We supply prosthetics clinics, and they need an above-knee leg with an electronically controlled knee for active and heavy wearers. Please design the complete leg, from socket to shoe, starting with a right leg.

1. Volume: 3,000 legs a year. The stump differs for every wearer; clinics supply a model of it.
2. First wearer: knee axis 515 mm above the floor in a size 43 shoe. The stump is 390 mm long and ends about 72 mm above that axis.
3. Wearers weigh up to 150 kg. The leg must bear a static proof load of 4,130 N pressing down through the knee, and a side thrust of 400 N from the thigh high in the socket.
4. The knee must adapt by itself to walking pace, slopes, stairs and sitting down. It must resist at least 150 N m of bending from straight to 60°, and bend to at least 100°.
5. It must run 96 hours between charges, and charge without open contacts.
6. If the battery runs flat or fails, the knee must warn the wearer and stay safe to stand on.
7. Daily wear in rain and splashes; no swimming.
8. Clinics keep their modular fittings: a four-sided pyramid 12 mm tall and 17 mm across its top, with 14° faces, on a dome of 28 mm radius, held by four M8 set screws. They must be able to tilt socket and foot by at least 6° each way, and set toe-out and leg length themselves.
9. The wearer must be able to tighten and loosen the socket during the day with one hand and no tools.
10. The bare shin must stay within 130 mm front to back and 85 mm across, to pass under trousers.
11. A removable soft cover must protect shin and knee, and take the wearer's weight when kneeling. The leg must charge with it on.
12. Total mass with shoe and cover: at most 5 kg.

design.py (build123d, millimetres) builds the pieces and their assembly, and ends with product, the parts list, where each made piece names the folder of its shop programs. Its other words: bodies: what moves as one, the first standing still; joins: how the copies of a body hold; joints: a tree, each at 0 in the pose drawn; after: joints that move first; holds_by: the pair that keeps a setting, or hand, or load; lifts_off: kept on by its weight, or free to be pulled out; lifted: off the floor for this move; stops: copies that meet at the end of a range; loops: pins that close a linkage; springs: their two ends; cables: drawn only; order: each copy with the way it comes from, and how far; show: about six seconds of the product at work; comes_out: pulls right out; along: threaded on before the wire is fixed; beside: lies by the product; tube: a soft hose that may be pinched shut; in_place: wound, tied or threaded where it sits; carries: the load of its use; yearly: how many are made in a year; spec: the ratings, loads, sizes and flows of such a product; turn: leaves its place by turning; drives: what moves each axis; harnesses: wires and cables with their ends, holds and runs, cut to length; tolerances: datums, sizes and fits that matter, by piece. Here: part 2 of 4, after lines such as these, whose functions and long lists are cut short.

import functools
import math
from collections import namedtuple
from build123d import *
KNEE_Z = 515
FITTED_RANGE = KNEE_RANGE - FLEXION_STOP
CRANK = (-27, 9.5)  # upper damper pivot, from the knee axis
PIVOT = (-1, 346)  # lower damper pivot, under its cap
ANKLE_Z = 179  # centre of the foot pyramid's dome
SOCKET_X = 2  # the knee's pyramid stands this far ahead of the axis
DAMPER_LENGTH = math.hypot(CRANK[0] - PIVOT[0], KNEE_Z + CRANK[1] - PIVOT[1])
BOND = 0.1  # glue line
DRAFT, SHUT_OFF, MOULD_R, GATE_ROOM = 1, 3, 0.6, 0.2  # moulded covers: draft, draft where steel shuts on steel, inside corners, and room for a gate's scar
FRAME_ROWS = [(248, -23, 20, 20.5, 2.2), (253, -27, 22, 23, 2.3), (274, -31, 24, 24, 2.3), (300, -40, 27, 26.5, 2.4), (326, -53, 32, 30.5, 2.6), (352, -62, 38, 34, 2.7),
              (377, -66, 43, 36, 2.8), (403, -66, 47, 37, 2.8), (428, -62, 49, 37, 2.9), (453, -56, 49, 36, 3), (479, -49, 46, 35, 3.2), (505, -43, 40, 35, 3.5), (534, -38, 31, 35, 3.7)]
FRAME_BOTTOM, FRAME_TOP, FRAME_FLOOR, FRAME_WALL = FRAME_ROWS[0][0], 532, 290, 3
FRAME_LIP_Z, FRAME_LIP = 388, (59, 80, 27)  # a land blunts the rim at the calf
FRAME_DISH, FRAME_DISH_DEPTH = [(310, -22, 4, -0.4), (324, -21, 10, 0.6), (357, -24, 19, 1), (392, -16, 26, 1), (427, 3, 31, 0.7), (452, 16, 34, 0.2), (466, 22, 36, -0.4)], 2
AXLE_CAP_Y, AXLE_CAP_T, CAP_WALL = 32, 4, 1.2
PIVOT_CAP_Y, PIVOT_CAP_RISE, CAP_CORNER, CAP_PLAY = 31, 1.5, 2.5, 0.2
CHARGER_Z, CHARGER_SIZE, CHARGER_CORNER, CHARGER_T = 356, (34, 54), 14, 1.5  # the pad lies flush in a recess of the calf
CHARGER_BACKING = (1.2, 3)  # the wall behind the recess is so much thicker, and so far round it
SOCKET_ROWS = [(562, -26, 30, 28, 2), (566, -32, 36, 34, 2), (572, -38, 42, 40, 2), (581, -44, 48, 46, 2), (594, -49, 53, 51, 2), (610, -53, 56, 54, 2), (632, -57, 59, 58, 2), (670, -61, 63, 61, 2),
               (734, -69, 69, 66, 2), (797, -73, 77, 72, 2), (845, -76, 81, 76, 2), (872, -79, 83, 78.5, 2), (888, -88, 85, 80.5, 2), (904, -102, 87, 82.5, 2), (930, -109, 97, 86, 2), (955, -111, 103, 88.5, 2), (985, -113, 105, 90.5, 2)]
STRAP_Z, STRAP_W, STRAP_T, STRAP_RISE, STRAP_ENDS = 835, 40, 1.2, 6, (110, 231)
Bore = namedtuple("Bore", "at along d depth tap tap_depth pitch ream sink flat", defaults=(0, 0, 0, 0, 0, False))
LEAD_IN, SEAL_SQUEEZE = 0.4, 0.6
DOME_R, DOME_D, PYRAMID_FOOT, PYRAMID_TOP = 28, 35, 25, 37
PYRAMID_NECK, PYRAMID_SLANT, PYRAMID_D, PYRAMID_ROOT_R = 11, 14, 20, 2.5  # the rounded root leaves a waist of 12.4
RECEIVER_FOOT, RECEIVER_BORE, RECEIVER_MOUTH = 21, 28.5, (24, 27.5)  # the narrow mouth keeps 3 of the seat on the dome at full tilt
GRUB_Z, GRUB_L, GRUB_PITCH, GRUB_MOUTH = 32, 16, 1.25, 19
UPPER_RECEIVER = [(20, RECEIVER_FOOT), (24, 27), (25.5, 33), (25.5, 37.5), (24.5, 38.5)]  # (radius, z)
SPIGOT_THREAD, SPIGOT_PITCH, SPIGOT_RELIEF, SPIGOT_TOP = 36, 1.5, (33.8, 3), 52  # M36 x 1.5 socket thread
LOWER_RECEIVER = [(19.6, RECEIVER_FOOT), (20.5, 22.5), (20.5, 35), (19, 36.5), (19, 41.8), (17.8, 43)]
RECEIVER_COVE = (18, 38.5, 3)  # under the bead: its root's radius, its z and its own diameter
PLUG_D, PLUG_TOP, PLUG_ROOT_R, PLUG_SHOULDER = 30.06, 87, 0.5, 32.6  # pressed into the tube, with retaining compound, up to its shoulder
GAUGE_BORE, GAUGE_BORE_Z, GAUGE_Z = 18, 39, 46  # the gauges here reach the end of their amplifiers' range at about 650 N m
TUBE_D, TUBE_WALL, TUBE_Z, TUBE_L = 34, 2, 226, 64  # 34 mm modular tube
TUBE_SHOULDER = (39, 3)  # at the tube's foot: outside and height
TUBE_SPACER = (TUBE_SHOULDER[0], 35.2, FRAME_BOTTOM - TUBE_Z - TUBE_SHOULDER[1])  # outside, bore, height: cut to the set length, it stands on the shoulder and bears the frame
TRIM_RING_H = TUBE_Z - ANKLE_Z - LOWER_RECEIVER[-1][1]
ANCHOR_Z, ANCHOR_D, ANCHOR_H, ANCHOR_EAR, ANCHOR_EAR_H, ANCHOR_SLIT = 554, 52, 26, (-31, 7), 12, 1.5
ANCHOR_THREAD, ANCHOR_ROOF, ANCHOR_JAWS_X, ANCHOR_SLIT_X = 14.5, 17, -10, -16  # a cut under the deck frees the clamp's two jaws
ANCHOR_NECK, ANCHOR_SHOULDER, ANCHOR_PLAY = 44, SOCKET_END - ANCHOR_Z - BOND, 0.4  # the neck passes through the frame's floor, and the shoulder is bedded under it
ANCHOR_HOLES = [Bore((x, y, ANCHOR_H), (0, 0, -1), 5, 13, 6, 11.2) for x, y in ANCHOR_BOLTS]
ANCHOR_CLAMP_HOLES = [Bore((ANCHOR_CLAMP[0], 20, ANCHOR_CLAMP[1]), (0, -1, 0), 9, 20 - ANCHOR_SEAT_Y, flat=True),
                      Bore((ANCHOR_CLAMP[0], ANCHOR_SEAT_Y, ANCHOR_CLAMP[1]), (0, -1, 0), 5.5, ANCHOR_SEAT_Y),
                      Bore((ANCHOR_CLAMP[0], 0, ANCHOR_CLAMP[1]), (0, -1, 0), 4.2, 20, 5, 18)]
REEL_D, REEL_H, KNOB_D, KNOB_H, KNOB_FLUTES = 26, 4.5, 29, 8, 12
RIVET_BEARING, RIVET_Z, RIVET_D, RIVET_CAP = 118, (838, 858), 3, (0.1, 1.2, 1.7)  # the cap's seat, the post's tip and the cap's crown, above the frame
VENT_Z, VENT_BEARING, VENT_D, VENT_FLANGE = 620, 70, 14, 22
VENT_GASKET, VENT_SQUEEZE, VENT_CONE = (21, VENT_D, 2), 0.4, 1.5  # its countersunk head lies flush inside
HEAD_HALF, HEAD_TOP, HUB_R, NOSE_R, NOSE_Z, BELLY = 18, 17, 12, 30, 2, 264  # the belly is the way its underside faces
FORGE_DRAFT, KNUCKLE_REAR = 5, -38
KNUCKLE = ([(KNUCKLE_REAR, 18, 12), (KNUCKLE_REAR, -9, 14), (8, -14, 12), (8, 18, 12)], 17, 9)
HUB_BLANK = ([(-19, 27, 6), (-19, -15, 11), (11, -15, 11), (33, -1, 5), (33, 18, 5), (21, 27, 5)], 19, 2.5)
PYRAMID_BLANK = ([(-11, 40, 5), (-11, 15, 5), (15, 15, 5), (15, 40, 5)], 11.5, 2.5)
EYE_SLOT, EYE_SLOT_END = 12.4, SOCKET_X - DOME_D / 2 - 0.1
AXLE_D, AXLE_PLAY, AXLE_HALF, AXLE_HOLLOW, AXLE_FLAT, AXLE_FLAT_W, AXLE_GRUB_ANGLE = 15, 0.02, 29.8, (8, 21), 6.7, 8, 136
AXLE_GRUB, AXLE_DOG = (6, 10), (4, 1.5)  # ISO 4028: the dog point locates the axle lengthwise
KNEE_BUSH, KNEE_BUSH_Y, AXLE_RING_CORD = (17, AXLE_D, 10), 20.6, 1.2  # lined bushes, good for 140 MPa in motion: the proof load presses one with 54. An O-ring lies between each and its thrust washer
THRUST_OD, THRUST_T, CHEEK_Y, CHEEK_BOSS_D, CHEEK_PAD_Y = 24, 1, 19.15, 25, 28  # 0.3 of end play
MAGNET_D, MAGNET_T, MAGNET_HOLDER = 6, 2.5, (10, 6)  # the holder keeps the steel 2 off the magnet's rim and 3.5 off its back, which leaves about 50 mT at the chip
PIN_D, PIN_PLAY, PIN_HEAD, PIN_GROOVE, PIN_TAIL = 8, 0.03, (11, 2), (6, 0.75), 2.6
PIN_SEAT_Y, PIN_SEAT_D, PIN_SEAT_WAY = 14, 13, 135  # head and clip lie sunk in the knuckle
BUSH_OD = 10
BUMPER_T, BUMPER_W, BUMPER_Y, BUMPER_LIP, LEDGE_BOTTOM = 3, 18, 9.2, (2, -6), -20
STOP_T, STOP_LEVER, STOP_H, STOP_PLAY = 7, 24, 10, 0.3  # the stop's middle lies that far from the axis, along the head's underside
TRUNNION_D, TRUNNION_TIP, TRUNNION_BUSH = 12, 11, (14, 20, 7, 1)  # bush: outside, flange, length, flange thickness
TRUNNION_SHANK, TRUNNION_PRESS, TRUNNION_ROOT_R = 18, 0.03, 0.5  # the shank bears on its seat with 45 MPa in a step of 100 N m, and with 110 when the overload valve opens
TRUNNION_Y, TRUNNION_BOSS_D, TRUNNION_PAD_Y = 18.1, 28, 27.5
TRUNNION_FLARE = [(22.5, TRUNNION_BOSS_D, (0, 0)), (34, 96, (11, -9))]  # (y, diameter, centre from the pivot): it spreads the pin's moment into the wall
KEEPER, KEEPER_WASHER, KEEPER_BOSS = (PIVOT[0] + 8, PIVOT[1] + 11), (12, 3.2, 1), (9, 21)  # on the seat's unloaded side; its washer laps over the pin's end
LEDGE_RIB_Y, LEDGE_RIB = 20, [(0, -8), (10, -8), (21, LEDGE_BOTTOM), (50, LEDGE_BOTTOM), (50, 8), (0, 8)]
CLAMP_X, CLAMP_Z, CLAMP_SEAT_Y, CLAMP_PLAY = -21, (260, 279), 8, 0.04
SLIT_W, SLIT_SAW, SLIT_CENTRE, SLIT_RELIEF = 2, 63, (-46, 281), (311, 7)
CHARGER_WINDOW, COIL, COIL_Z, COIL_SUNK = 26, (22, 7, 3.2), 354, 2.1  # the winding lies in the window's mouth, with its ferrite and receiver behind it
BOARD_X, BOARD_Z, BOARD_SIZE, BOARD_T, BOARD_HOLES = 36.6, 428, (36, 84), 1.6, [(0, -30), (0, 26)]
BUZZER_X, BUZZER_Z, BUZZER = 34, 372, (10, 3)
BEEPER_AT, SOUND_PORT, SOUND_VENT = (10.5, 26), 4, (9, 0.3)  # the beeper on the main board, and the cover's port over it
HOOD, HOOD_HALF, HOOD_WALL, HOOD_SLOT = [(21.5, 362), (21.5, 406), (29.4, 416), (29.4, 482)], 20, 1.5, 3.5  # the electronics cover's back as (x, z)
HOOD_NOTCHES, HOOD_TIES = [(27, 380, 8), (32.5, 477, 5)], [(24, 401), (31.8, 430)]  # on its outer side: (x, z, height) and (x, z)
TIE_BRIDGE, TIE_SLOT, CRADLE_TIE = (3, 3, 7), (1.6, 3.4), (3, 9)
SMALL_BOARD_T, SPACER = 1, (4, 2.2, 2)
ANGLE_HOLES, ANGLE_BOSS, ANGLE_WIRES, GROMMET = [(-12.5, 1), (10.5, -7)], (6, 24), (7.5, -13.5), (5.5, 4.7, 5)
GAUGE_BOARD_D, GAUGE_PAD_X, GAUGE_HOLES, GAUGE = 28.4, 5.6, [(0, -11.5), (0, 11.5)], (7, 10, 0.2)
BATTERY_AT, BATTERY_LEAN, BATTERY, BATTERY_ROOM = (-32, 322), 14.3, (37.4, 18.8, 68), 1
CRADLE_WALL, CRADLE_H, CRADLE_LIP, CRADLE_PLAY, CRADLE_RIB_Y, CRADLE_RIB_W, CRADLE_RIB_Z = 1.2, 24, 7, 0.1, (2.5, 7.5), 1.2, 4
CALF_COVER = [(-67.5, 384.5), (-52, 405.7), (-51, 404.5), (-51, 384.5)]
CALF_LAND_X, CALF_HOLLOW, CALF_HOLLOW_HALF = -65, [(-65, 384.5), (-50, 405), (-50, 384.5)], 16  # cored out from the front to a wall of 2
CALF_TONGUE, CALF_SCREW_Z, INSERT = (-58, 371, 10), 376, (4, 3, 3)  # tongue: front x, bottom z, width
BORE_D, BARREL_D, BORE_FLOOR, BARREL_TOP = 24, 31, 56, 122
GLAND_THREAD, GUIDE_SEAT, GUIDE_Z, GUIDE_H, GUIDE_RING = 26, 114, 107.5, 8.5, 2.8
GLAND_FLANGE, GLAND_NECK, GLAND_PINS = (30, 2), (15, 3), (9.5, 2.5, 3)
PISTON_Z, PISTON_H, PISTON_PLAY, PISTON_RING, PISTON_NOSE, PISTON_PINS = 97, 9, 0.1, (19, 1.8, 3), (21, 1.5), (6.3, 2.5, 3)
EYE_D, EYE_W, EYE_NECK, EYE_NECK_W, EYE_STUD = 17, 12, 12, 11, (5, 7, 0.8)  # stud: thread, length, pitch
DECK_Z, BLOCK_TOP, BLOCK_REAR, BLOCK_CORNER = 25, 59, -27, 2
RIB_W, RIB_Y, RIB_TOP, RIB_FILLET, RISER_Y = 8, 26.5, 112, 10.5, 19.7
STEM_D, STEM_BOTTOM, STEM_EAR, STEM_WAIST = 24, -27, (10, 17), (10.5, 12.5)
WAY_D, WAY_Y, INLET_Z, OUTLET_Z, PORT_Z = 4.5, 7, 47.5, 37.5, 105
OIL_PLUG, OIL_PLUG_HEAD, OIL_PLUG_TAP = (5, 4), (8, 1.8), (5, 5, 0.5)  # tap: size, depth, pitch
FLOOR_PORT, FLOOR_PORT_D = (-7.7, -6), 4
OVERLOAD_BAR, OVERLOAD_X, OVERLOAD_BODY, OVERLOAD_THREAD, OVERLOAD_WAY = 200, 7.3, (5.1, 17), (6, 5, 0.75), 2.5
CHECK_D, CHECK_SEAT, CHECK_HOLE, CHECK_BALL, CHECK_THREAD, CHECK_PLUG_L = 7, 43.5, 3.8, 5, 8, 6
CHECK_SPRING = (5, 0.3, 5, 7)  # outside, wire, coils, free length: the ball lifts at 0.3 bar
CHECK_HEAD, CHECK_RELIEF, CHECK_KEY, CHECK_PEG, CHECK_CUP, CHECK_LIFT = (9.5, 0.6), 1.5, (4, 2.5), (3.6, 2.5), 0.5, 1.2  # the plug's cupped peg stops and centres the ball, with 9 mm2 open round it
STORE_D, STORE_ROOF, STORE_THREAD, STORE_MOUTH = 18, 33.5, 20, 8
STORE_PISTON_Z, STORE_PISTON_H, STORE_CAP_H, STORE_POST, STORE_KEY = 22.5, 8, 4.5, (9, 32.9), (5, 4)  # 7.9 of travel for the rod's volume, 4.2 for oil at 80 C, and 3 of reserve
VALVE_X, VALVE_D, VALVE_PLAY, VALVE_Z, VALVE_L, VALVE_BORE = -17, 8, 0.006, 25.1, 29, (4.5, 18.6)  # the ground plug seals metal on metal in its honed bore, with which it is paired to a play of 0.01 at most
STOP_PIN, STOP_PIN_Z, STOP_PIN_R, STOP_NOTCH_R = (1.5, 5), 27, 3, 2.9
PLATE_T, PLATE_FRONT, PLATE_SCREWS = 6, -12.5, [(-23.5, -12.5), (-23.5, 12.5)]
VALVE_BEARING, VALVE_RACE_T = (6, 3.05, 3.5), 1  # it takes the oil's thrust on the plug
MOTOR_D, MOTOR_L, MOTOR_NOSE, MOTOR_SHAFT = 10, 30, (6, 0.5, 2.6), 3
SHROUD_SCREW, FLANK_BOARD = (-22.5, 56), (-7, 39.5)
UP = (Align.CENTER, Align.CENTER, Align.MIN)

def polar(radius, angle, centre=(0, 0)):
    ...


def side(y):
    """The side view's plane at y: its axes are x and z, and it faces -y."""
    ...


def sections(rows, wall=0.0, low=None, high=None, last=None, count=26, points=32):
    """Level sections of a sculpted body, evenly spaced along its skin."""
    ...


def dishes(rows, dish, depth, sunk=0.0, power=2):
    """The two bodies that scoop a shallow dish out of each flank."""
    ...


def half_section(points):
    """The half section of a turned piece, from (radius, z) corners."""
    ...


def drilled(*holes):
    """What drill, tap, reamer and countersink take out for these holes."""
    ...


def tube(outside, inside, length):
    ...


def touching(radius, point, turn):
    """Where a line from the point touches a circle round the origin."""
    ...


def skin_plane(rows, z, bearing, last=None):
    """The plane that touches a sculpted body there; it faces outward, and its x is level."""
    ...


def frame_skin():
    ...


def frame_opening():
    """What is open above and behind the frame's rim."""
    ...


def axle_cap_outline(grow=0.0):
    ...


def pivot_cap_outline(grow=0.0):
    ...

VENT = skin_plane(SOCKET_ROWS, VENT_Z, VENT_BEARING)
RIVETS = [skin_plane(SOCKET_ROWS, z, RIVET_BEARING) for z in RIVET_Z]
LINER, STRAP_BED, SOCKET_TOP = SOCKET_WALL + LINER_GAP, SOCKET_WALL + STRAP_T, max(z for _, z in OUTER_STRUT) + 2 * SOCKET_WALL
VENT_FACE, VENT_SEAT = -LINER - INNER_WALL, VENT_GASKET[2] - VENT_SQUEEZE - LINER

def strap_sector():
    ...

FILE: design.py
def make_strap():
    with BuildPart() as strap:
        loft(sections(SOCKET_ROWS, STRAP_BED - STRAP_T + 0.05, STRAP_Z - 12, STRAP_Z + STRAP_W + 12, count=8))
        loft(sections(SOCKET_ROWS, STRAP_BED, STRAP_Z - 13, STRAP_Z + STRAP_W + 13, count=8), mode=Mode.SUBTRACT)
        add(strap_sector(), mode=Mode.INTERSECT)
        with Locations(*RIVETS):
            Cylinder(RIVET_D / 2, 16, mode=Mode.SUBTRACT)
            with Locations((0, 0, -STRAP_BED)):  # the rivets' heads sink into the webbing
                Cylinder(RIVET_D + 0.1, 1.2, mode=Mode.SUBTRACT)
    return strap.part


def make_strap_rivet():
    grip, head, tip = STRAP_BED - 0.6, RIVET_D, RIVET_CAP[1]
    with BuildPart() as rivet:
        revolve(half_section([(0, -grip - 0.5), (head, -grip - 0.5), (head, -grip), (RIVET_D / 2, -grip), (RIVET_D / 2, tip), (0, tip)]), Axis.Z)
    return rivet.part


def make_rivet_cap():
    seat, tip, crown = RIVET_CAP
    with BuildPart() as cap:
        revolve(half_section([(0, tip), (RIVET_D / 2, tip), (RIVET_D / 2, seat), (RIVET_D, seat), (RIVET_D - 0.6, crown - 0.3), (0, crown)]), Axis.Z)
    return cap.part


def make_air_valve():
    r = VENT_D / 2
    with BuildPart() as valve:
        revolve(half_section([(1, VENT_FACE), (r + VENT_CONE, VENT_FACE), (r, VENT_FACE + VENT_CONE), (r, 4), (r - 2, 4), (r - 2, 6), (1, 6)]), Axis.Z)
    return valve.part


def make_air_valve_gasket():
    with BuildPart() as gasket:  # the nut draws the soft wall flat; here the gasket follows the wall's curve
        with Locations(VENT.offset(VENT_SEAT - 2 * VENT_GASKET[2])):
            add(tube(*VENT_GASKET[:2], 2 * VENT_GASKET[2]))
        loft(sections(SOCKET_ROWS, LINER + VENT_SQUEEZE, VENT_Z - 15, VENT_Z + 15, count=7), mode=Mode.SUBTRACT)
    return gasket.part


def make_air_valve_nut():
    r, seat = VENT_FLANGE / 2, VENT_SEAT
    with BuildPart() as nut:
        revolve(half_section([(VENT_D / 2, seat), (r, seat), (r, 2), (r - 2, 4), (VENT_D / 2, 4)]), Axis.Z)
    return nut.part


def make_dial_reel():
    with BuildPart() as reel:
        Cylinder(REEL_D / 2, REEL_H + 0.5, align=UP)
        Cylinder(4, REEL_H + 5, align=UP)
    return reel.part


def make_dial_knob():
    with BuildPart() as knob:
        Cylinder(KNOB_D / 2, KNOB_H, align=UP)
        fillet(knob.edges().sort_by(Axis.Z)[-1], 3)
        with PolarLocations(KNOB_D / 2 + 1.2, KNOB_FLUTES):
            Cylinder(2, KNOB_H, align=UP, mode=Mode.SUBTRACT)
        Cylinder(4.05, 4.5, align=UP, mode=Mode.SUBTRACT)
    return knob.part


def anchor_outline(d=ANCHOR_D):
    """A ring of that diameter, drawn out to the clamp's ear."""
    x, y = ANCHOR_EAR
    root = touching(ANCHOR_D / 2, (x, y), -1)
    flank = [root, (x, y)] if d == ANCHOR_D else [touching(d / 2, root, -1), root, (x, y)]
    with BuildSketch() as outline:
        with BuildLine():
            ear = Polyline(*flank, *[(u, -v) for u, v in flank[::-1]])
            ThreePointArc(ear @ 1, (d / 2, 0), ear @ 0)
        make_face()
        fillet(outline.vertices().group_by(Axis.X)[0], 4)
    return outline.sketch


def make_socket_anchor():
    behind = (Align.MAX, Align.CENTER, Align.MIN)
    with BuildPart() as anchor:
        extrude(anchor_outline(), amount=ANCHOR_SHOULDER)
        extrude(anchor_outline(ANCHOR_NECK), amount=ANCHOR_EAR_H)
        Cylinder(ANCHOR_NECK / 2, ANCHOR_H, align=UP)
        add(drilled(Bore((0, 0, 0), (0, 0, 1), SPIGOT_THREAD - SPIGOT_PITCH, ANCHOR_ROOF, SPIGOT_THREAD, ANCHOR_THREAD, flat=True)), mode=Mode.SUBTRACT)
        with Locations((ANCHOR_SLIT_X, 0)):
            Box(ANCHOR_D, ANCHOR_SLIT, ANCHOR_H, align=behind, mode=Mode.SUBTRACT)
        with Locations((ANCHOR_JAWS_X, 0, ANCHOR_EAR_H)):
            Box(ANCHOR_D, ANCHOR_D, ANCHOR_SLIT, align=behind, mode=Mode.SUBTRACT)
        add(drilled(*ANCHOR_HOLES, *ANCHOR_CLAMP_HOLES), mode=Mode.SUBTRACT)
    return anchor.part


# ---- Pyramids, receivers and the sensor tube
def dome_z(radius):
    return math.sqrt(DOME_R ** 2 - radius ** 2)


def pyramid_half(z):
    return PYRAMID_NECK / 2 + (z - PYRAMID_FOOT) * math.tan(math.radians(PYRAMID_SLANT))


def grub_axis(bearing):
    """A set screw's axis, from the pyramid's face outward."""
    out, down = polar(1, -PYRAMID_SLANT)
    return Axis((*polar(pyramid_half(GRUB_Z), bearing), GRUB_Z), (*polar(out, bearing), down))


GRUBS = [grub_axis(bearing) for bearing in range(0, 360, 90)]
GRUB_HOLES = [Bore(tuple(a.position + a.direction * GRUB_MOUTH), tuple(-a.direction), 6.8, GRUB_MOUTH, 8, GRUB_MOUTH - 2.5) for a in GRUBS]
PLUG_HOLES = [Bore((x, y, PLUG_TOP), (0, 0, -1), 1.6, 6, 2, 4.5) for x, y in GAUGE_HOLES]

PYRAMID_ROOT = PYRAMID_ROOT_R / math.tan(math.radians(45 - PYRAMID_SLANT / 2))  # how far the root's radius runs out on the dome's land and up the face
PYRAMID_FACE_Z = PYRAMID_FOOT + PYRAMID_ROOT * math.cos(math.radians(PYRAMID_SLANT))


def pyramid_outline():
    with BuildSketch() as outline:
        with BuildLine():
            root = RadiusArc((PYRAMID_NECK / 2 + PYRAMID_ROOT, PYRAMID_FOOT), (pyramid_half(PYRAMID_FACE_Z), PYRAMID_FACE_Z), PYRAMID_ROOT_R)
            Line(root @ 1, (pyramid_half(PYRAMID_TOP), PYRAMID_TOP))
            mirror(about=Plane.YZ)
            for x, z in (((root @ 0).X, PYRAMID_FOOT), (pyramid_half(PYRAMID_TOP), PYRAMID_TOP)):
                Line((-x, z), (x, z))
        make_face()
    return outline.sketch


def pyramid(base):
    """The dome from that height up, and the four-sided pyramid on it."""
    with BuildPart() as part:
        with BuildSketch(Plane.XZ):
            with BuildLine():
                dome = RadiusArc((DOME_D / 2, dome_z(DOME_D / 2)), (dome_z(PYRAMID_FOOT), PYRAMID_FOOT), -DOME_R)
                Polyline(dome @ 1, (0, PYRAMID_FOOT), (0, base), (DOME_D / 2, base), dome @ 0)
            make_face()
        revolve(axis=Axis.Z)
        with BuildPart():
            extrude(Plane.XZ * pyramid_outline(), amount=PYRAMID_D, both=True)
            extrude(Plane.YZ * pyramid_outline(), amount=PYRAMID_D, both=True, mode=Mode.INTERSECT)
            with Locations((0, 0, PYRAMID_FACE_Z)):
                add(tube(DOME_D, PYRAMID_D, PYRAMID_TOP), mode=Mode.SUBTRACT)
    return part.part


def receiver(corners):
    """A receiver turned through these corners, from its foot round to its bore, with the seat for the dome and four tapped holes."""
    mouth, lip = RECEIVER_MOUTH[0] / 2, RECEIVER_MOUTH[1]
    with BuildPart() as part:
        with BuildSketch(Plane.XZ):
            with BuildLine():
                seat = RadiusArc((mouth, dome_z(mouth)), (dome_z(RECEIVER_FOOT), RECEIVER_FOOT), DOME_R)
                Polyline(seat @ 1, *corners, (RECEIVER_BORE / 2, lip), (mouth, lip), seat @ 0)
            make_face()
        revolve(axis=Axis.Z)
        add(drilled(*GRUB_HOLES), mode=Mode.SUBTRACT)
    return part.part


def make_upper_receiver():
    shoulder, neck, thread = UPPER_RECEIVER[-1][1], SPIGOT_RELIEF[0] / 2, SPIGOT_THREAD / 2
    with BuildPart() as part:
        add(receiver([*UPPER_RECEIVER, (neck, shoulder), (neck, shoulder + SPIGOT_RELIEF[1]), (thread, shoulder + SPIGOT_RELIEF[1]), (thread, SPIGOT_TOP - 1), (thread - 1, SPIGOT_TOP), (RECEIVER_BORE / 2, SPIGOT_TOP)]))
    return part.part


def make_lower_receiver():
    plug, neck, bore, shoulder = PLUG_D / 2, PLUG_SHOULDER / 2, GAUGE_BORE / 2, TUBE_Z - ANKLE_Z
    with BuildPart() as part:
        add(receiver([*LOWER_RECEIVER, (neck, LOWER_RECEIVER[-1][1]), (neck, shoulder), (plug, shoulder), (plug, PLUG_TOP - LEAD_IN), (plug - LEAD_IN, PLUG_TOP),
                      (bore, PLUG_TOP), (bore, GAUGE_BORE_Z), (RECEIVER_BORE / 2, GAUGE_BORE_Z)]))
        fillet(part.edges().filter_by(GeomType.CIRCLE).filter_by_position(Axis.Z, shoulder - 0.1, shoulder + 0.1).sort_by(SortBy.RADIUS)[0], PLUG_ROOT_R)
        root, z, cove = RECEIVER_COVE
        with Locations((0, 0, z)):
            Torus(root + cove / 2, cove / 2, mode=Mode.SUBTRACT)
        add(drilled(*PLUG_HOLES), mode=Mode.SUBTRACT)
    return part.part


def make_tube():
    with BuildPart() as part:
        add(tube(TUBE_D, TUBE_D - 2 * TUBE_WALL, TUBE_L))
        add(tube(TUBE_SHOULDER[0], TUBE_D - TUBE_WALL, TUBE_SHOULDER[1]))
        fillet(part.edges().filter_by(GeomType.CIRCLE).filter_by_position(Axis.Z, TUBE_SHOULDER[1] - 0.1, TUBE_SHOULDER[1] + 0.1).sort_by(SortBy.RADIUS)[0], PLUG_ROOT_R)
        chamfer(part.edges().filter_by(GeomType.CIRCLE).group_by(Axis.Z)[-1].sort_by(SortBy.RADIUS)[-1], 2 * LEAD_IN)
        chamfer(part.edges().filter_by(GeomType.CIRCLE).group_by(Axis.Z)[0].sort_by(SortBy.RADIUS)[0], PLUG_ROOT_R)
    return part.part


def make_tube_spacer():
    with BuildPart() as part:
        add(tube(*TUBE_SPACER))
    return part.part


def make_trim_ring():
    with BuildPart() as part:
        add(tube(TUBE_D + 1.6, PLUG_SHOULDER, TRIM_RING_H))
    return part.part


def make_tube_gauge():
    with BuildPart() as gauge:
        add(tube(GAUGE_BORE - 0.04, GAUGE_BORE - 2 * GAUGE[2], GAUGE[1]))
        with Locations((GAUGE_BORE / 2, 0)):
            Box(GAUGE[0], GAUGE[0], GAUGE[1], align=UP, mode=Mode.INTERSECT)
    return gauge.part


# ---- Knee head, axle and stops
GRUB_WAY = (polar(1, AXLE_GRUB_ANGLE)[0], 0, polar(1, AXLE_GRUB_ANGLE)[1])
HEAD_BORES = [Bore((0, HEAD_HALF, 0), (0, -1, 0), AXLE_D - 0.2, 2 * HEAD_HALF + 1.6, ream=AXLE_D, sink=AXLE_D + 2 * LEAD_IN),
              Bore((CRANK[0], PIN_SEAT_Y, CRANK[1]), (0, -1, 0), PIN_D - 0.2, 2 * PIN_SEAT_Y + 1.6, ream=PIN_D, sink=PIN_D + 2 * LEAD_IN)]
HEAD_GRUB_SPOT = Bore(tuple(Vector(GRUB_WAY) * 26), tuple(-Vector(GRUB_WAY)), 7, 9.5, flat=True)
HEAD_GRUB_HOLE = Bore(tuple(Vector(GRUB_WAY) * 16.5), tuple(-Vector(GRUB_WAY)), 5, 14, 6, 12)


def head_outline():
    """What the mill leaves of the forging, seen from the side: deck, nose, hub and belly."""
    nose, crown = (math.sqrt(NOSE_R ** 2 - NOSE_Z ** 2), NOSE_Z), (math.sqrt(NOSE_R ** 2 - HEAD_TOP ** 2), HEAD_TOP)
    throat, tail = (math.sqrt(HUB_R ** 2 - NOSE_Z ** 2), NOSE_Z), polar(2 - KNUCKLE_REAR, BELLY - 90, polar(HUB_R, BELLY))
    with BuildSketch() as outline:
        with BuildLine():
            Line(throat, nose)
            RadiusArc(nose, crown, -NOSE_R)
            Polyline(crown, (tail[0], HEAD_TOP), tail, polar(HUB_R, BELLY))
            ThreePointArc(polar(HUB_R, BELLY), polar(HUB_R, -45), throat)
        make_face()
        fillet(outline.vertices().sort_by_distance((*throat, 0))[0], 4.5)
    return outline.sketch


def lobe_outline(corners):
    with BuildSketch() as outline:
        Polygon(*[(x, z) for x, z, _ in corners], align=None)
        for x, z, radius in corners:
            fillet(outline.vertices().sort_by_distance((x, z, 0))[0], radius)
    return outline.sketch


def head_forging():
    with BuildPart() as forging:
        for corners, half, edge in (KNUCKLE, HUB_BLANK, PYRAMID_BLANK):
            with BuildPart() as lobe:
                extrude(Plane.XZ * lobe_outline(corners), amount=half, taper=FORGE_DRAFT)
                fillet(lobe.edges().group_by(Axis.Y)[0], edge)
        mirror(about=Plane.XZ)
    return forging.part


def pin_seat_outline():
    """Open up and backward, where the clip goes in."""
    with BuildSketch() as outline:
        with Locations(polar(PIN_SEAT_D / 2, PIN_SEAT_WAY, CRANK)):
            SlotCenterToCenter(PIN_SEAT_D, PIN_SEAT_D, rotation=PIN_SEAT_WAY)
    return outline.sketch


def make_knee_head():
    with BuildPart() as head:
        add(head_forging())
        extrude(Plane.XZ * head_outline(), amount=HEAD_HALF, both=True, mode=Mode.INTERSECT)
        add(cheek_pair(pin_seat_outline(), PIN_SEAT_Y, HEAD_HALF + 1), mode=Mode.SUBTRACT)
        with Locations((SOCKET_X, 0)):
            add(pyramid(HEAD_TOP))
        with BuildSketch():
            with Locations((EYE_SLOT_END - 20, 0)):
                Rectangle(40, EYE_SLOT)
        extrude(amount=HEAD_TOP, both=True, mode=Mode.SUBTRACT)
        add(drilled(*HEAD_BORES, HEAD_GRUB_SPOT, HEAD_GRUB_HOLE), mode=Mode.SUBTRACT)
    return head.part


AXLE_DOG_HOLE = Bore((AXLE_FLAT, 0, 0), (-1, 0, 0), AXLE_DOG[0] + 0.1, AXLE_DOG[1] + 0.5)


def make_axle():
    with BuildPart() as axle:
        Cylinder((AXLE_D - AXLE_PLAY) / 2, 2 * AXLE_HALF)  # f6
        chamfer(axle.edges().filter_by(GeomType.CIRCLE), LEAD_IN)
        with Locations((AXLE_FLAT + 2, 0)):
            Box(4, AXLE_D, AXLE_FLAT_W, mode=Mode.SUBTRACT)
        add(drilled(*[Bore((0, 0, way * AXLE_HALF), (0, 0, -way), *AXLE_HOLLOW) for way in (-1, 1)]), mode=Mode.SUBTRACT)
        add(drilled(Bore((0, 0, AXLE_HALF), (0, 0, -1), *MAGNET_HOLDER, flat=True), AXLE_DOG_HOLE), mode=Mode.SUBTRACT)
    return axle.part


def make_magnet_holder():
    d, length = MAGNET_HOLDER
    with BuildPart() as holder:
        Cylinder((d - BOND / 2) / 2, length, align=UP)
        add(drilled(Bore((0, 0, length), (0, 0, -1), MAGNET_D + BOND, MAGNET_T, flat=True)), mode=Mode.SUBTRACT)
    return holder.part


def make_rod_pin():
    r, groove = (PIN_D - PIN_PLAY) / 2, 2 * PIN_SEAT_Y + 0.1
    tip = groove + PIN_TAIL
    with BuildPart() as pin:
        revolve(half_section([(0, -PIN_HEAD[1]), (PIN_HEAD[0] / 2, -PIN_HEAD[1]), (PIN_HEAD[0] / 2, 0), (r, 0), (r, groove), (PIN_GROOVE[0] / 2, groove), (PIN_GROOVE[0] / 2, groove + PIN_GROOVE[1]), (r, groove + PIN_GROOVE[1]),
                              (r, tip - LEAD_IN), (r - LEAD_IN, tip), (0, tip)]), Axis.Z)
        chamfer(pin.edges().sort_by(Axis.Z)[0], 2 * LEAD_IN)
    return pin.part


PULLER_HOLE = Bore((0, 0, PIVOT_CAP_Y), (0, 0, -1), 6.8, 9, 8, 7)

def make_trunnion_pin():
    """Its shank is pressed into the frame, whose two holes are reamed in one pass; the thread is for a puller."""
    journal, seat = (TRUNNION_D - PIN_PLAY) / 2, (TRUNNION_SHANK + TRUNNION_PRESS) / 2
    with BuildPart() as pin:
        revolve(half_section([(0, TRUNNION_TIP), (journal - LEAD_IN, TRUNNION_TIP), (journal, TRUNNION_TIP + LEAD_IN), (journal, TRUNNION_Y), (seat - LEAD_IN / 2, TRUNNION_Y), (seat, TRUNNION_Y + LEAD_IN / 2),
                              (seat, PIVOT_CAP_Y), (0, PIVOT_CAP_Y)]), Axis.Z)
        fillet(pin.edges().filter_by(GeomType.CIRCLE).filter_by_position(Axis.Z, TRUNNION_Y - 0.1, TRUNNION_Y + 0.1).sort_by(SortBy.RADIUS)[0], TRUNNION_ROOT_R)
        add(drilled(PULLER_HOLE), mode=Mode.SUBTRACT)
    return pin.part


STOP = Plane(Rot(0, -BELLY - FITTED_RANGE - 90, 0) * Pos(-STOP_LEVER, 0, -HUB_R))  # the flexion stop's face, on which the head's underside lands
STOP_HOLE = Bore((0, 0, 0), (0, 0, -1), 3.4, STOP_T + 1)


def stop_x(z, behind):
    """Where a face that far behind the flexion stop's lies, at that height from the knee axis."""
    c, s = polar(1, BELLY + FITTED_RANGE)
    return (HUB_R + behind - z * s) / c


def make_bumper():
    """Its top stops the head's nose in extension, where 100 N m squeeze it by 0.3; its lip locates it on the ledge."""
    seat, (thick, low) = NOSE_Z - BUMPER_T, BUMPER_LIP
    with BuildPart() as bumper:
        with BuildSketch():
            Polygon((NOSE_R, NOSE_Z), *[(stop_x(z, STOP_T - thick), z) for z in (NOSE_Z, low)], *[(stop_x(z, STOP_T), z) for z in (low, seat)], (NOSE_R, seat), align=None)
        extrude(amount=BUMPER_W)
    return bumper.part


def stop_outline():
    with BuildSketch() as outline:
        RectangleRounded(STOP_H, 2 * (LEDGE_RIB_Y - STOP_PLAY), 1)
    return outline.sketch


def make_flexion_stop():
    """A bar that lies on the frame's ledge, between its ribs; without it the knee bends through its whole range. A squat of 220 N m presses the head's ears on it with 9.5 kN, or about 100 MPa."""
    with BuildPart() as stop:
        extrude(stop_outline(), amount=-STOP_T)
        add(drilled(STOP_HOLE), mode=Mode.SUBTRACT)
    return stop.part


# ---- Shin frame and its covers
CALF_SEAT = skin_plane(FRAME_ROWS, CALF_SCREW_Z, 180)
CALF_INSERT_HOLE = Bore(tuple(CALF_SEAT.origin), tuple(-CALF_SEAT.z_dir), INSERT[0], 9)
CALF_WALL, CHARGER_RECESS = FRAME_WALL + CHARGER_BACKING[0], CHARGER_T + BOND
CHARGER = skin_plane(FRAME_ROWS, COIL_Z, 180)
SLIT_END = skin_plane(FRAME_ROWS, SLIT_RELIEF[0], 180)
BOARD = Plane((BOARD_X, 0, BOARD_Z), x_dir=(0, -1, 0), z_dir=(-1, 0, 0))
SOUND_SEAT = Plane(BOARD.location * Pos(*BEEPER_AT, BOARD_X - HOOD[-1][0]))
CRADLE = Pos(BATTERY_AT[0], 0, BATTERY_AT[1]) * Rot(0, -BATTERY_LEAN, 0)
UNDER_CRADLE = CRADLE * Rot(90, 0, 0)
KNEE_BORE = Bore((0, -AXLE_CAP_Y, KNEE_Z), (0, 1, 0), KNEE_BUSH[0] - 0.3, 2 * AXLE_CAP_Y + 6, ream=KNEE_BUSH[0], sink=KNEE_BUSH[0] + 1)
KNEE_FAR_MOUTH = Bore((0, AXLE_CAP_Y, KNEE_Z), (0, -1, 0), KNEE_BORE.d, 2, sink=KNEE_BORE.sink)
TUBE_SEAT = Bore((0, 0, FRAME_BOTTOM), (0, 0, 1), TUBE_D + CLAMP_PLAY, FRAME_FLOOR - FRAME_BOTTOM + 1, sink=TUBE_D + 1.5, flat=True)
TRUNNION_BORE = Bore((PIVOT[0], -PIVOT_CAP_Y, PIVOT[1]), (0, 1, 0), TRUNNION_SHANK - 0.3, 2 * PIVOT_CAP_Y + 5, ream=TRUNNION_SHANK)
KEEPER_HOLES = [Bore((KEEPER[0], way * PIVOT_CAP_Y, KEEPER[1]), (0, -way, 0), 2.5, 7, 3, 6) for way in (-1, 1)]
ANGLE_BOARD_HOLES = [*[Bore((x, -AXLE_CAP_Y, KNEE_Z + z), (0, 1, 0), 1.6, 6, 2, 5) for x, z in ANGLE_HOLES], Bore((ANGLE_WIRES[0], -AXLE_CAP_Y, KNEE_Z + ANGLE_WIRES[1]), (0, 1, 0), GROMMET[0], 6)]
CLAMP_HOLES = [hole for z in CLAMP_Z for hole in (Bore((CLAMP_X, 24, z), (0, -1, 0), 9, 24 - CLAMP_SEAT_Y, flat=True), Bore((CLAMP_X, CLAMP_SEAT_Y, z), (0, -1, 0), 5.5, CLAMP_SEAT_Y), Bore((CLAMP_X, 0, z), (0, -1, 0), 4.2, 25, 5, 23))]
FRAME_JIG_HOLES = [*[Bore((BOARD_X, -y, BOARD_Z + z), (1, 0, 0), 2.05, 7, 2.5, 5.5) for y, z in BOARD_HOLES],
                   Bore(tuple(CALF_SEAT.offset(-CHARGER_RECESS).origin), tuple(-CALF_SEAT.z_dir), 3.4, 4, sink=7.1),
                   Bore(tuple(SLIT_END.offset(0.3).origin), tuple(-SLIT_END.z_dir), SLIT_RELIEF[1], 2 * FRAME_WALL, sink=SLIT_RELIEF[1] + 2.4),
                   Bore(tuple(STOP.offset(-STOP_T).origin + (0, 0, KNEE_Z)), tuple(-STOP.z_dir), 2.5, 8, 3, 6.5)]


def cheek_pair(outline, inner, outer):
    """An outline of the side view, raised between those distances on both sides."""
    with BuildPart() as pair:
        extrude(side(-inner) * outline, amount=outer - inner, dir=(0, -1, 0))
        mirror(about=Plane.XZ)
    return pair.part


def calf_layer(deep, grow=0.0, taller=0.0):
    """All behind the calf, and so deep into it, within the charging pad's outline."""
    (wide, high), low = CHARGER_SIZE, CHARGER_Z - CHARGER_SIZE[1] / 2 - grow
    with BuildPart() as layer:
        with BuildSketch(Plane.YZ.offset(-40)):
            with Locations((0, low)):
                RectangleRounded(wide + 2 * grow, high + 2 * grow + taller, CHARGER_CORNER + grow, align=(Align.CENTER, Align.MIN))
        extrude(amount=-35)
        loft(sections(FRAME_ROWS, deep, CHARGER_Z - high, CHARGER_Z + high, count=14), mode=Mode.SUBTRACT)
    return layer.part


def frame_room(stock=0.0):
    """The hollow of the frame, round its bosses, pads and stop ledge; stock stays on the bosses' faces."""
    with BuildPart() as room:
        loft(sections(FRAME_ROWS, FRAME_WALL, FRAME_FLOOR, FRAME_TOP + 1))
        add(dishes(FRAME_ROWS, FRAME_DISH, FRAME_DISH_DEPTH, FRAME_WALL), mode=Mode.SUBTRACT)
        add(calf_layer(CALF_WALL, CHARGER_BACKING[1], 20), mode=Mode.SUBTRACT)
        add(cheek_pair(axle_cap_outline(6), CHEEK_PAD_Y, 40), mode=Mode.SUBTRACT)
        add(cheek_pair(pivot_cap_outline(FRAME_WALL), TRUNNION_PAD_Y, 40), mode=Mode.SUBTRACT)
        for at, d, y in (((0, KNEE_Z), CHEEK_BOSS_D, CHEEK_Y - stock), (PIVOT, TRUNNION_BOSS_D, TRUNNION_Y - stock), (KEEPER, *KEEPER_BOSS), *(((x, KNEE_Z + z), *ANGLE_BOSS) for x, z in ANGLE_HOLES)):
            with BuildSketch(mode=Mode.PRIVATE) as boss:
                with Locations(at):
                    Circle(d / 2)
            add(cheek_pair(boss.sketch, y, 40), mode=Mode.SUBTRACT)
        for way in (-1, 1):
            for y, d, centre in TRUNNION_FLARE:
                with BuildSketch(side(way * y)):
                    with Locations(Pos(PIVOT) * Pos(centre)):
                        Circle(d / 2)
            loft(mode=Mode.SUBTRACT)
        seat = NOSE_Z - BUMPER_T
        with BuildSketch(Plane.XZ):
            with Locations((0, KNEE_Z)):
                Polygon((stop_x(seat, STOP_T), seat), (stop_x(LEDGE_BOTTOM, STOP_T), LEDGE_BOTTOM), (50, LEDGE_BOTTOM), (50, seat), align=None)
        extrude(amount=40, both=True, mode=Mode.SUBTRACT)
        with BuildSketch(mode=Mode.PRIVATE) as rib:  # ribs tie the ledge to the bearings' bosses
            with Locations((0, KNEE_Z)):
                Polygon(*LEDGE_RIB, align=None)
        add(cheek_pair(rib.sketch, LEDGE_RIB_Y, 40), mode=Mode.SUBTRACT)
        with BuildSketch(BOARD):
            with Locations(*BOARD_HOLES):
                Circle(3.2)
        extrude(amount=-15, mode=Mode.SUBTRACT)
        with BuildSketch(Plane.YZ.offset(BUZZER_X)):
            with Locations((0, BUZZER_Z)):
                Circle(BUZZER[0] / 2 + 0.5)
        extrude(amount=15, mode=Mode.SUBTRACT)
    return room.part


def charger_window():
    """The charging pad's recess, and the coil's window in its floor."""
    with BuildPart() as window:
        with BuildSketch(CHARGER):
            Circle(CHARGER_WINDOW / 2)
        extrude(amount=12, both=True)
        add(calf_layer(CHARGER_RECESS, CAP_PLAY))
    return window.part


def make_shin_frame():
    with BuildPart() as frame:
        add(frame_skin())
        add(frame_room(), mode=Mode.SUBTRACT)
        add(frame_opening(), mode=Mode.SUBTRACT)
        add(charger_window(), mode=Mode.SUBTRACT)
        add(cheek_pair(axle_cap_outline(CAP_PLAY), AXLE_CAP_Y, 45), mode=Mode.SUBTRACT)
        add(cheek_pair(pivot_cap_outline(CAP_PLAY), PIVOT_CAP_Y, 45), mode=Mode.SUBTRACT)
        add(drilled(TUBE_SEAT, KNEE_BORE, KNEE_FAR_MOUTH, TRUNNION_BORE, *KEEPER_HOLES, *ANGLE_BOARD_HOLES, *CLAMP_HOLES, *FRAME_JIG_HOLES), mode=Mode.SUBTRACT)
        with BuildSketch(Plane.XZ):
            with Locations((SLIT_CENTRE[0], SLIT_CENTRE[1] - SLIT_SAW / 2)):
                SlotCenterToCenter(SLIT_SAW, SLIT_SAW, rotation=90)
        extrude(amount=SLIT_W / 2, both=True, mode=Mode.SUBTRACT)
    return frame.part


def make_outer_axle_cap():
    with BuildPart() as hollow:
        extrude(side(-AXLE_CAP_Y) * axle_cap_outline(-CAP_WALL - GATE_ROOM), amount=AXLE_CAP_T - CAP_WALL, dir=(0, -1, 0), taper=DRAFT)
        fillet(hollow.edges().group_by(Axis.Y)[0], MOULD_R)
    with BuildPart() as cap:
        extrude(side(-AXLE_CAP_Y) * axle_cap_outline(-GATE_ROOM), amount=AXLE_CAP_T, dir=(0, -1, 0), taper=DRAFT)
        fillet(cap.edges().group_by(Axis.Y)[0], 0.9)
        with BuildSketch(side(-AXLE_CAP_Y - AXLE_CAP_T)):  # raised middle panel
            add(axle_cap_outline(-5))
        extrude(amount=0.5, dir=(0, -1, 0))
        add(hollow.part, mode=Mode.SUBTRACT)
    return cap.part


def make_inner_axle_cap():
    with BuildPart() as cap:
        add(make_outer_axle_cap())
        mirror(about=Plane.XZ, mode=Mode.REPLACE)
    return cap.part


def keeper_room(way):
    """Room in a pivot cap for the keeper's washer and screw."""
    return drilled(*[Bore((KEEPER[0], way * PIVOT_CAP_Y, KEEPER[1]), (0, way, 0), d, depth, flat=True) for d, depth in ((KEEPER_WASHER[0] + 0.5, KEEPER_WASHER[2] + 0.2), (6.2, KEEPER_WASHER[2] + 1.75))])


def make_outer_pivot_cap():
    with BuildPart() as cap:
        extrude(side(-PIVOT_CAP_Y) * pivot_cap_outline(-GATE_ROOM), amount=12, dir=(0, -1, 0), taper=DRAFT)
        loft(sections(FRAME_ROWS, -PIVOT_CAP_RISE, 320, 380, count=7), mode=Mode.INTERSECT)
        add(keeper_room(-1), mode=Mode.SUBTRACT)
    return cap.part


def make_inner_pivot_cap():
    with BuildPart() as cap:
        add(make_outer_pivot_cap())
        mirror(about=Plane.XZ, mode=Mode.REPLACE)
    return cap.part


def make_charging_cover():
    """A smooth panel, flush with the calf. A rim round the coil centres it in the frame's window."""
    with BuildPart() as cover:
        add(calf_layer(CHARGER_T, -GATE_ROOM))
        with Locations(CHARGER.offset(-CALF_WALL)):
            Cylinder(CHARGER_WINDOW / 2 - 0.4, 2 * CALF_WALL, align=UP)
        loft(sections(FRAME_ROWS, 0, CHARGER_Z - 36, CHARGER_Z + 36, count=12), mode=Mode.INTERSECT)
        add(drilled(Bore(tuple(CHARGER.offset(-COIL_SUNK - 5).origin), tuple(CHARGER.z_dir), COIL[0] + 0.6, 5, flat=True)), mode=Mode.SUBTRACT)
    return cover.part


def make_calf_cover():
    """It shuts the battery in without touching it and rests on the land of the frame's rim; a screw under the charging pad holds it by its tongue."""
    front, bottom, wide = CALF_TONGUE
    with BuildPart() as tongue:
        with BuildSketch(Plane.YZ.offset(front - wide / 2)):
            with Locations((0, bottom)):
                Rectangle(wide, FRAME_LIP_Z + 3 - bottom, align=(Align.CENTER, Align.MIN))
        extrude(amount=wide / 2, taper=DRAFT)
        loft(sections(FRAME_ROWS, CALF_WALL + 0.03, bottom - 4, 415, count=9), mode=Mode.INTERSECT)
    with BuildPart() as hollow:
        with BuildSketch(Plane.XZ):
            Polygon(*CALF_HOLLOW[::-1], align=None)
        extrude(amount=40, both=True)
        with BuildSketch(Plane.XY.offset(bottom)):
            with Locations((front, 0)):
                Trapezoid(2 * (CALF_HOLLOW_HALF + 10), 10, 45, rotation=90, align=(Align.CENTER, Align.MAX))
        extrude(amount=40, mode=Mode.INTERSECT)
    with BuildPart() as cover:
        with BuildSketch(Plane.XZ):
            Polygon(*CALF_COVER[::-1], align=None)
        extrude(amount=40, both=True)
        with BuildSketch(Plane.YZ.offset(CALF_LAND_X)):
            with Locations((0, FRAME_LIP_Z)):
                RectangleRounded(*FRAME_LIP, align=(Align.CENTER, Align.MIN))
        extrude(amount=20, taper=DRAFT, mode=Mode.INTERSECT)
        loft(sections(FRAME_ROWS, 1.2, bottom - 4, 414, count=9), mode=Mode.INTERSECT)
        add(hollow.part, mode=Mode.SUBTRACT)
        add(tongue.part)
        with Locations(CRADLE):
            Box(BATTERY[1] + 2 * BATTERY_ROOM, BATTERY[0], BATTERY[2] + BATTERY_ROOM, align=UP, mode=Mode.SUBTRACT)
        add(drilled(CALF_INSERT_HOLE), mode=Mode.SUBTRACT)
    return cover.part


def tie_bridges(y, places):
    """Bridges for cable ties round upright leads, on a face at y that looks toward -y."""
    (long, high, wide), root = TIE_BRIDGE, 0.8
    with BuildPart() as bridges:
        with Locations(*[(x, y + root, z) for x, z in places]):
            Box(long, high + root, wide, align=(Align.CENTER, Align.MAX, Align.CENTER))
            Box(long, TIE_SLOT[0] + root, TIE_SLOT[1], align=(Align.CENTER, Align.MAX, Align.CENTER), mode=Mode.SUBTRACT)
    return bridges.part


def tie_windows(y, places):
    """The windows behind the bridges, through which the mould's core reaches under them."""
    with BuildPart() as windows:
        with BuildSketch(side(y - TIE_SLOT[0])):
            with Locations(*places):
                Rectangle(TIE_BRIDGE[0], TIE_SLOT[1])
        extrude(amount=-6, taper=-SHUT_OFF)
    return windows.part


def hood(wall=0.0):
    """The electronics cover's outside, or what lies that far within it; it runs on forward past the frame's wall."""
    (back, low), high = HOOD[0], HOOD[-1][1]
    with BuildPart() as box:
        with BuildSketch(Plane.YZ.offset(back)):
            with Locations((0, (low + high) / 2)):
                Rectangle(2 * (HOOD_HALF - wall), high - low - 2 * wall)
        extrude(amount=30, taper=-SHUT_OFF)
        with BuildSketch(Plane.XZ):
            Polygon((60, low - 5), (60, high + 5), (HOOD[-1][0], high + 5), *HOOD[2:0:-1], (back, low - 5), align=None)
            if wall:
                offset(amount=-wall)
        extrude(amount=2 * HOOD_HALF, both=True, mode=Mode.INTERSECT)
        fillet(box.edges().filter_by_position(Axis.X, 0, back + 29), HOOD_WALL + MOULD_R - wall)
    return box.part


def hood_side(tie):
    """The y of the electronics cover's outer side, under that tie's bridge."""
    return -HOOD_HALF - (tie[0] - HOOD[0][0]) * math.tan(math.radians(SHUT_OFF))


def make_electronics_cover():
    """With the frame's front wall it boxes in the main board, its plugs and the vibrator. Its rim, and the leads in their slot and notches, are bedded in silicone."""
    low, notch = HOOD[0][1], HOOD_NOTCHES[0][1]
    with BuildPart() as slot:  # along the floor, and round the outer corner up to the first notch
        with Locations((HOOD[0][0] + 4, 0, low)):
            Box(30, 2 * (HOOD_HALF - 2), 3 * HOOD_WALL, align=(Align.MIN, Align.CENTER, Align.CENTER))
        with Locations((HOOD[0][0] + 4, -HOOD_HALF, low - 1)):
            Box(30, 5, notch - low, align=(Align.MIN, Align.CENTER, Align.MIN))
        loft(sections(FRAME_ROWS, FRAME_WALL + HOOD_SLOT, low - 5, notch + 5, count=6), mode=Mode.SUBTRACT)
    with BuildPart() as cover:
        add(hood())
        add(hood(HOOD_WALL), mode=Mode.SUBTRACT)
        loft(sections(FRAME_ROWS, FRAME_WALL + BOND, FRAME_FLOOR, FRAME_TOP + 1), mode=Mode.INTERSECT)
        add(slot.part, mode=Mode.SUBTRACT)
        for x, z, height in HOOD_NOTCHES:
            with BuildSketch(side(-HOOD_HALF)):
                with Locations((x + height / 2, z)):
                    Circle(height / 2)
                    Trapezoid(height + 40 * math.tan(math.radians(SHUT_OFF)), 20, 90 - SHUT_OFF, rotation=90, align=(Align.CENTER, Align.MAX))
            extrude(amount=2 * HOOD_WALL, both=True, mode=Mode.SUBTRACT)
        with Locations(SOUND_SEAT):
            Cylinder(SOUND_PORT / 2, 3 * HOOD_WALL, mode=Mode.SUBTRACT)
        add([tie_bridges(hood_side(tie), [tie]) for tie in HOOD_TIES])
    return cover.part


def make_battery():
    with BuildPart() as battery:
        with BuildSketch():
            SlotOverall(*BATTERY[:2], rotation=90)
        extrude(amount=BATTERY[2])
        fillet(battery.edges().group_by(Axis.Z)[0] + battery.edges().group_by(Axis.Z)[-1], 1)
    return battery.part


def cradle_cup(wall=0.0):
    """The battery's room in the cradle, and so much round it, in the cradle's own axes."""
    with BuildPart() as cup:
        with BuildSketch(Plane.XY.offset(-wall)):
            SlotOverall(*(size + 2 * (CRADLE_PLAY + wall) for size in BATTERY[:2]), rotation=90)
        extrude(amount=CRADLE_H + wall, taper=-DRAFT)
        fillet(cup.edges().group_by(Axis.Z)[0], MOULD_R + wall)
    return cup.part


def cradle_opening():
    """Above its lip the cradle is open toward the valve motors, and a notch lets the battery's lead out."""
    with BuildPart() as opening:
        with BuildSketch(Plane.XZ):
            Polygon((4, CRADLE_LIP), (20, CRADLE_LIP), (22, CRADLE_H), (2, CRADLE_H), align=None)
        extrude(amount=25, both=True)
        with BuildSketch(Plane.XY.offset(-CRADLE_WALL)):
            Rectangle(BATTERY[1], 8, align=(Align.MIN, Align.CENTER))
        extrude(amount=CRADLE_LIP + CRADLE_WALL, taper=-SHUT_OFF)
    return opening.part


def make_battery_cradle():
    with BuildPart() as ribbed:  # four ribs, bonded to the calf
        add(cradle_cup(CRADLE_WALL))
        with BuildSketch(Plane.XY.offset(CRADLE_RIB_Z)):
            with Locations(*[(-BATTERY[1] / 2 - 4, way * y) for y in CRADLE_RIB_Y for way in (-1, 1)]):
                Rectangle(12, CRADLE_RIB_W)
        extrude(amount=CRADLE_H - CRADLE_RIB_Z, taper=-DRAFT)
        middle = (CRADLE_H + CRADLE_RIB_Z) / 2
        fillet(ribbed.edges().filter_by_position(Axis.Z, middle - 0.1, middle + 0.1).filter_by_position(Axis.X, -BATTERY[1] / 2 - 4, 0), MOULD_R)
    with BuildPart() as cradle:
        add(CRADLE * ribbed.part)
        loft(sections(FRAME_ROWS, CALF_WALL + BOND, 310, 355, count=8), mode=Mode.INTERSECT)
        with Locations(CRADLE):
            add([cradle_cup(), cradle_opening()], mode=Mode.SUBTRACT)
        add(UNDER_CRADLE * tie_bridges(-CRADLE_WALL, [CRADLE_TIE]))
        add(UNDER_CRADLE * tie_windows(-CRADLE_WALL, [CRADLE_TIE]), mode=Mode.SUBTRACT)
    return cradle.part


def make_main_board():
    with BuildPart() as board:
        with BuildSketch():
            RectangleRounded(*BOARD_SIZE, 3)
            with Locations(*BOARD_HOLES):
                Circle(2.7 / 2, mode=Mode.SUBTRACT)
        extrude(amount=BOARD_T)
    return board.part


def make_angle_board():
    with BuildPart() as board:  # its parts face the axle, so its y points down
        with BuildSketch():
            add(Pos(0, -KNEE_Z) * axle_cap_outline(-CAP_WALL - 0.3))
            with Locations(*ANGLE_HOLES):
                Circle(2.2 / 2, mode=Mode.SUBTRACT)
        extrude(amount=SMALL_BOARD_T, dir=(0, 0, 1))
        mirror(about=Plane.XZ, mode=Mode.REPLACE)
    return board.part


def make_gauge_board():
    with BuildPart() as board:
        with BuildSketch():
            Circle(GAUGE_BOARD_D / 2)
            with Locations(*GAUGE_HOLES):
                Circle(2.2 / 2, mode=Mode.SUBTRACT)
        extrude(amount=SMALL_BOARD_T)
    return board.part


# ---- Damper
# The overload valve opens at 200 bar, or 9 kN: 230 to 260 N m up to 50 degrees, 200 at 65, 185 at 70, 145 at 80, 125 at 85 and 100 at 90.
# The crank passes dead centre at 109, once the wearer is seated; from there to the stop the piston comes back by 0.6 only.
# Flexion: lower chamber > floor port > upper way at -y > flexion valve > lower way > reservoir > ball at +y > riser > upper chamber.
# Extension: upper chamber > riser > upper way at +y > extension valve > lower way > reservoir > ball at -y > upper way at -y > floor port > lower chamber.
# The oil leaves each ball sideways, outside its spring. It is filled under vacuum at the rib's lower plug and bled at the riser's, the highest.
OIL_WAYS = [*[Bore((BLOCK_REAR, way * WAY_Y, z), (1, 0, 0), WAY_D, -BLOCK_REAR, *OIL_PLUG_TAP) for way in (-1, 1) for z in (INLET_Z, OUTLET_Z)],
            Bore((0, RIB_Y, INLET_Z), (0, -1, 0), WAY_D, RIB_Y - WAY_Y, *OIL_PLUG_TAP),
            Bore((0, RIB_Y, PORT_Z), (0, -1, 0), WAY_D, RIB_Y - BORE_D / 2 + 1, *OIL_PLUG_TAP)]
RISER = Bore((0, RISER_Y, RIB_TOP), (0, 0, -1), WAY_D, RIB_TOP - INLET_Z - WAY_D / 3, *OIL_PLUG_TAP)
CHECK_HOLES = [hole for way in (-1, 1) for hole in (Bore((0, way * WAY_Y, BORE_FLOOR), (0, 0, -1), *CHECK_HEAD),
                                                    Bore((0, way * WAY_Y, BORE_FLOOR), (0, 0, -1), CHECK_D, BORE_FLOOR - CHECK_SEAT, CHECK_THREAD, CHECK_PLUG_L + 1.5, 1),
                                                    Bore((0, way * WAY_Y, CHECK_SEAT), (0, 0, -1), CHECK_HOLE, CHECK_SEAT - STORE_ROOF + 0.5))]
FLOOR_HOLES = [Bore((*FLOOR_PORT, BORE_FLOOR), (0, 0, -1), FLOOR_PORT_D, BORE_FLOOR - INLET_Z),
               Bore((OVERLOAD_X, 0, BORE_FLOOR), (0, 0, -1), 5.2, OVERLOAD_BODY[1], OVERLOAD_THREAD[0], OVERLOAD_THREAD[1] + 1.5, OVERLOAD_THREAD[2]),
               Bore((OVERLOAD_X, 0, BORE_FLOOR - OVERLOAD_BODY[1]), (0, 0, -1), OVERLOAD_WAY, BORE_FLOOR - OVERLOAD_BODY[1] - STORE_ROOF + 0.5)]
PISTON_HOLES = [Bore((way * PISTON_PINS[0], 0, 0), (0, 0, 1), *PISTON_PINS[1:]) for way in (-1, 1)]
SETTING_HOLE = Bore((0, 0, 0), (0, 0, 1), 2.5, 5, 3, 4)
DRILL_CONE = 1 / math.tan(math.radians(59))
VALVE_BORES = [Bore((VALVE_X, way * WAY_Y, DECK_Z), (0, 0, 1), VALVE_D - 0.2, VALVE_L + 1, ream=VALVE_D, sink=VALVE_D + 1) for way in (-1, 1)]
DECK_HOLES = [Bore((x, y, DECK_Z), (0, 0, 1), 2.05, 8.5, 2.5, 7) for x, y in PLATE_SCREWS]
BEARING_SEATS = [Bore((VALVE_X, way * WAY_Y, PLATE_T), (0, 0, -1), VALVE_BEARING[0] + 0.1, PLATE_T - MOTOR_NOSE[2]) for way in (-1, 1)]
BUSH_SEATS = [Bore((0, way * STEM_EAR[1], 0), (0, -way, 0), TRUNNION_BUSH[0] - 0.2, TRUNNION_BUSH[2] - TRUNNION_BUSH[3] + 0.8, ream=TRUNNION_BUSH[0], sink=TRUNNION_BUSH[0] + 1, flat=True) for way in (-1, 1)]
FLANK = Plane((FLANK_BOARD[0], -BARREL_D / 2, FLANK_BOARD[1]), x_dir=(1, 0, 0), z_dir=(0, -1, 0))
FLANK_HOLES = [*[Bore(tuple(FLANK.from_local_coords(at)), (0, 1, 0), 1.6, 5, 2, 3.8) for at in GAUGE_HOLES],
               *[Bore((SHROUD_SCREW[0], way * BARREL_D / 2, SHROUD_SCREW[1]), (0, -way, 0), 1.6, 5, 2, 3.8) for way in (-1, 1)],
               *[Bore((VALVE_X, way * BARREL_D / 2, STOP_PIN_Z), (0, -way, 0), *STOP_PIN) for way in (-1, 1)]]
CHECK_BALL_Z = CHECK_SEAT - (CHECK_D - CHECK_HOLE) / 2 * DRILL_CONE + math.sqrt(CHECK_BALL ** 2 - CHECK_HOLE ** 2) / 2
CHECK_SPRING_Z = CHECK_BALL_Z + math.sqrt(CHECK_BALL ** 2 - (CHECK_SPRING[0] - 2 * CHECK_SPRING[1]) ** 2) / 2
CHECK_SPRING_L = BORE_FLOOR - CHECK_PLUG_L - CHECK_SPRING_Z
CHECK_THREAD_TOP = -CHECK_HEAD[1] - (CHECK_HEAD[0] - CHECK_THREAD) / 2 * DRILL_CONE - CHECK_RELIEF
STORE_SPRING_L = STORE_PISTON_Z - STEM_BOTTOM - STORE_CAP_H
ROD_L = DAMPER_LENGTH - EYE_NECK - PISTON_Z - PISTON_H
GLAND_Z = GUIDE_Z + GUIDE_H
GLAND_H = BARREL_TOP - GLAND_Z + GLAND_FLANGE[1] + GLAND_NECK[1]
GLAND_HOLES = [Bore((0, way * GLAND_PINS[0], GLAND_H - GLAND_NECK[1]), (0, 0, -1), *GLAND_PINS[1:]) for way in (-1, 1)]
EYE_BORE = Bore((0, -EYE_W / 2, 0), (0, 1, 0), BUSH_OD - 0.2, EYE_W + 1.6, ream=BUSH_OD, sink=BUSH_OD + 2 * LEAD_IN)
ROD_HOLE = Bore((0, 0, ROD_L), (0, 0, -1), 4.2, EYE_STUD[1] + 2.6, EYE_STUD[0], EYE_STUD[1] + 1.3)


def barrel_outline():
    with BuildSketch() as outline:
        Circle(BARREL_D / 2)
        Rectangle(RIB_W, RIB_Y, align=(Align.CENTER, Align.MIN))
        fillet([v for v in outline.vertices() if 10 < v.Y < BARREL_D / 2], RIB_FILLET)
    return outline.sketch


def block_outline():
    with BuildSketch() as outline:
        with BuildLine():
            flanks = Polyline((0, -BARREL_D / 2), (BLOCK_REAR, -BARREL_D / 2), (BLOCK_REAR, BARREL_D / 2), (-RIB_W / 2 - 5, BARREL_D / 2), (-RIB_W / 2, RIB_Y), (RIB_W / 2, RIB_Y), (RIB_W / 2, math.sqrt(BARREL_D ** 2 - RIB_W ** 2) / 2))
            ThreePointArc(flanks @ 1, (BARREL_D / 2, 0), flanks @ 0)
        make_face()
        fillet([v for v in outline.vertices() if 10 < v.Y < RIB_Y - 1 and v.X > -2 * RIB_W], RIB_FILLET)
        fillet(outline.vertices().group_by(Axis.X)[0], BLOCK_CORNER)
    return outline.sketch


def stem_outline():
    x, y = STEM_EAR
    tx, ty = touching(STEM_D / 2, STEM_EAR, -1)
    with BuildSketch() as outline:
        with BuildLine():
            for way in (-1, 1):
                Polyline((tx, way * ty), (x, way * y), (-x, way * y), (-tx, way * ty))
                ThreePointArc((way * tx, ty), (way * STEM_D / 2, 0), (way * tx, -ty))
        make_face()
    return outline.sketch


def cylinder_lobes():
    """The forging's rib, valve block, stem and trunnion ears, as (rear x, front x, right y, left y, bottom z, top z) without their stock."""
    r, (ear, waist) = BARREL_D / 2, STEM_WAIST
    return [(-RIB_W / 2, RIB_W / 2, 0, RIB_Y, DECK_Z + 1, RIB_TOP), (BLOCK_REAR, RIB_W / 2 + 1, -r - 0.5, r + 1, DECK_Z, BLOCK_TOP), (-RIB_W - 1, RIB_W / 2 + 0.5, 1, RIB_Y + 0.5, DECK_Z + 0.5, BLOCK_TOP - 0.5),
            (-STEM_D / 2, STEM_D / 2, -waist, waist, STEM_BOTTOM, DECK_Z + 2), (-STEM_EAR[0], STEM_EAR[0], -STEM_EAR[1], STEM_EAR[1], -ear, ear)]
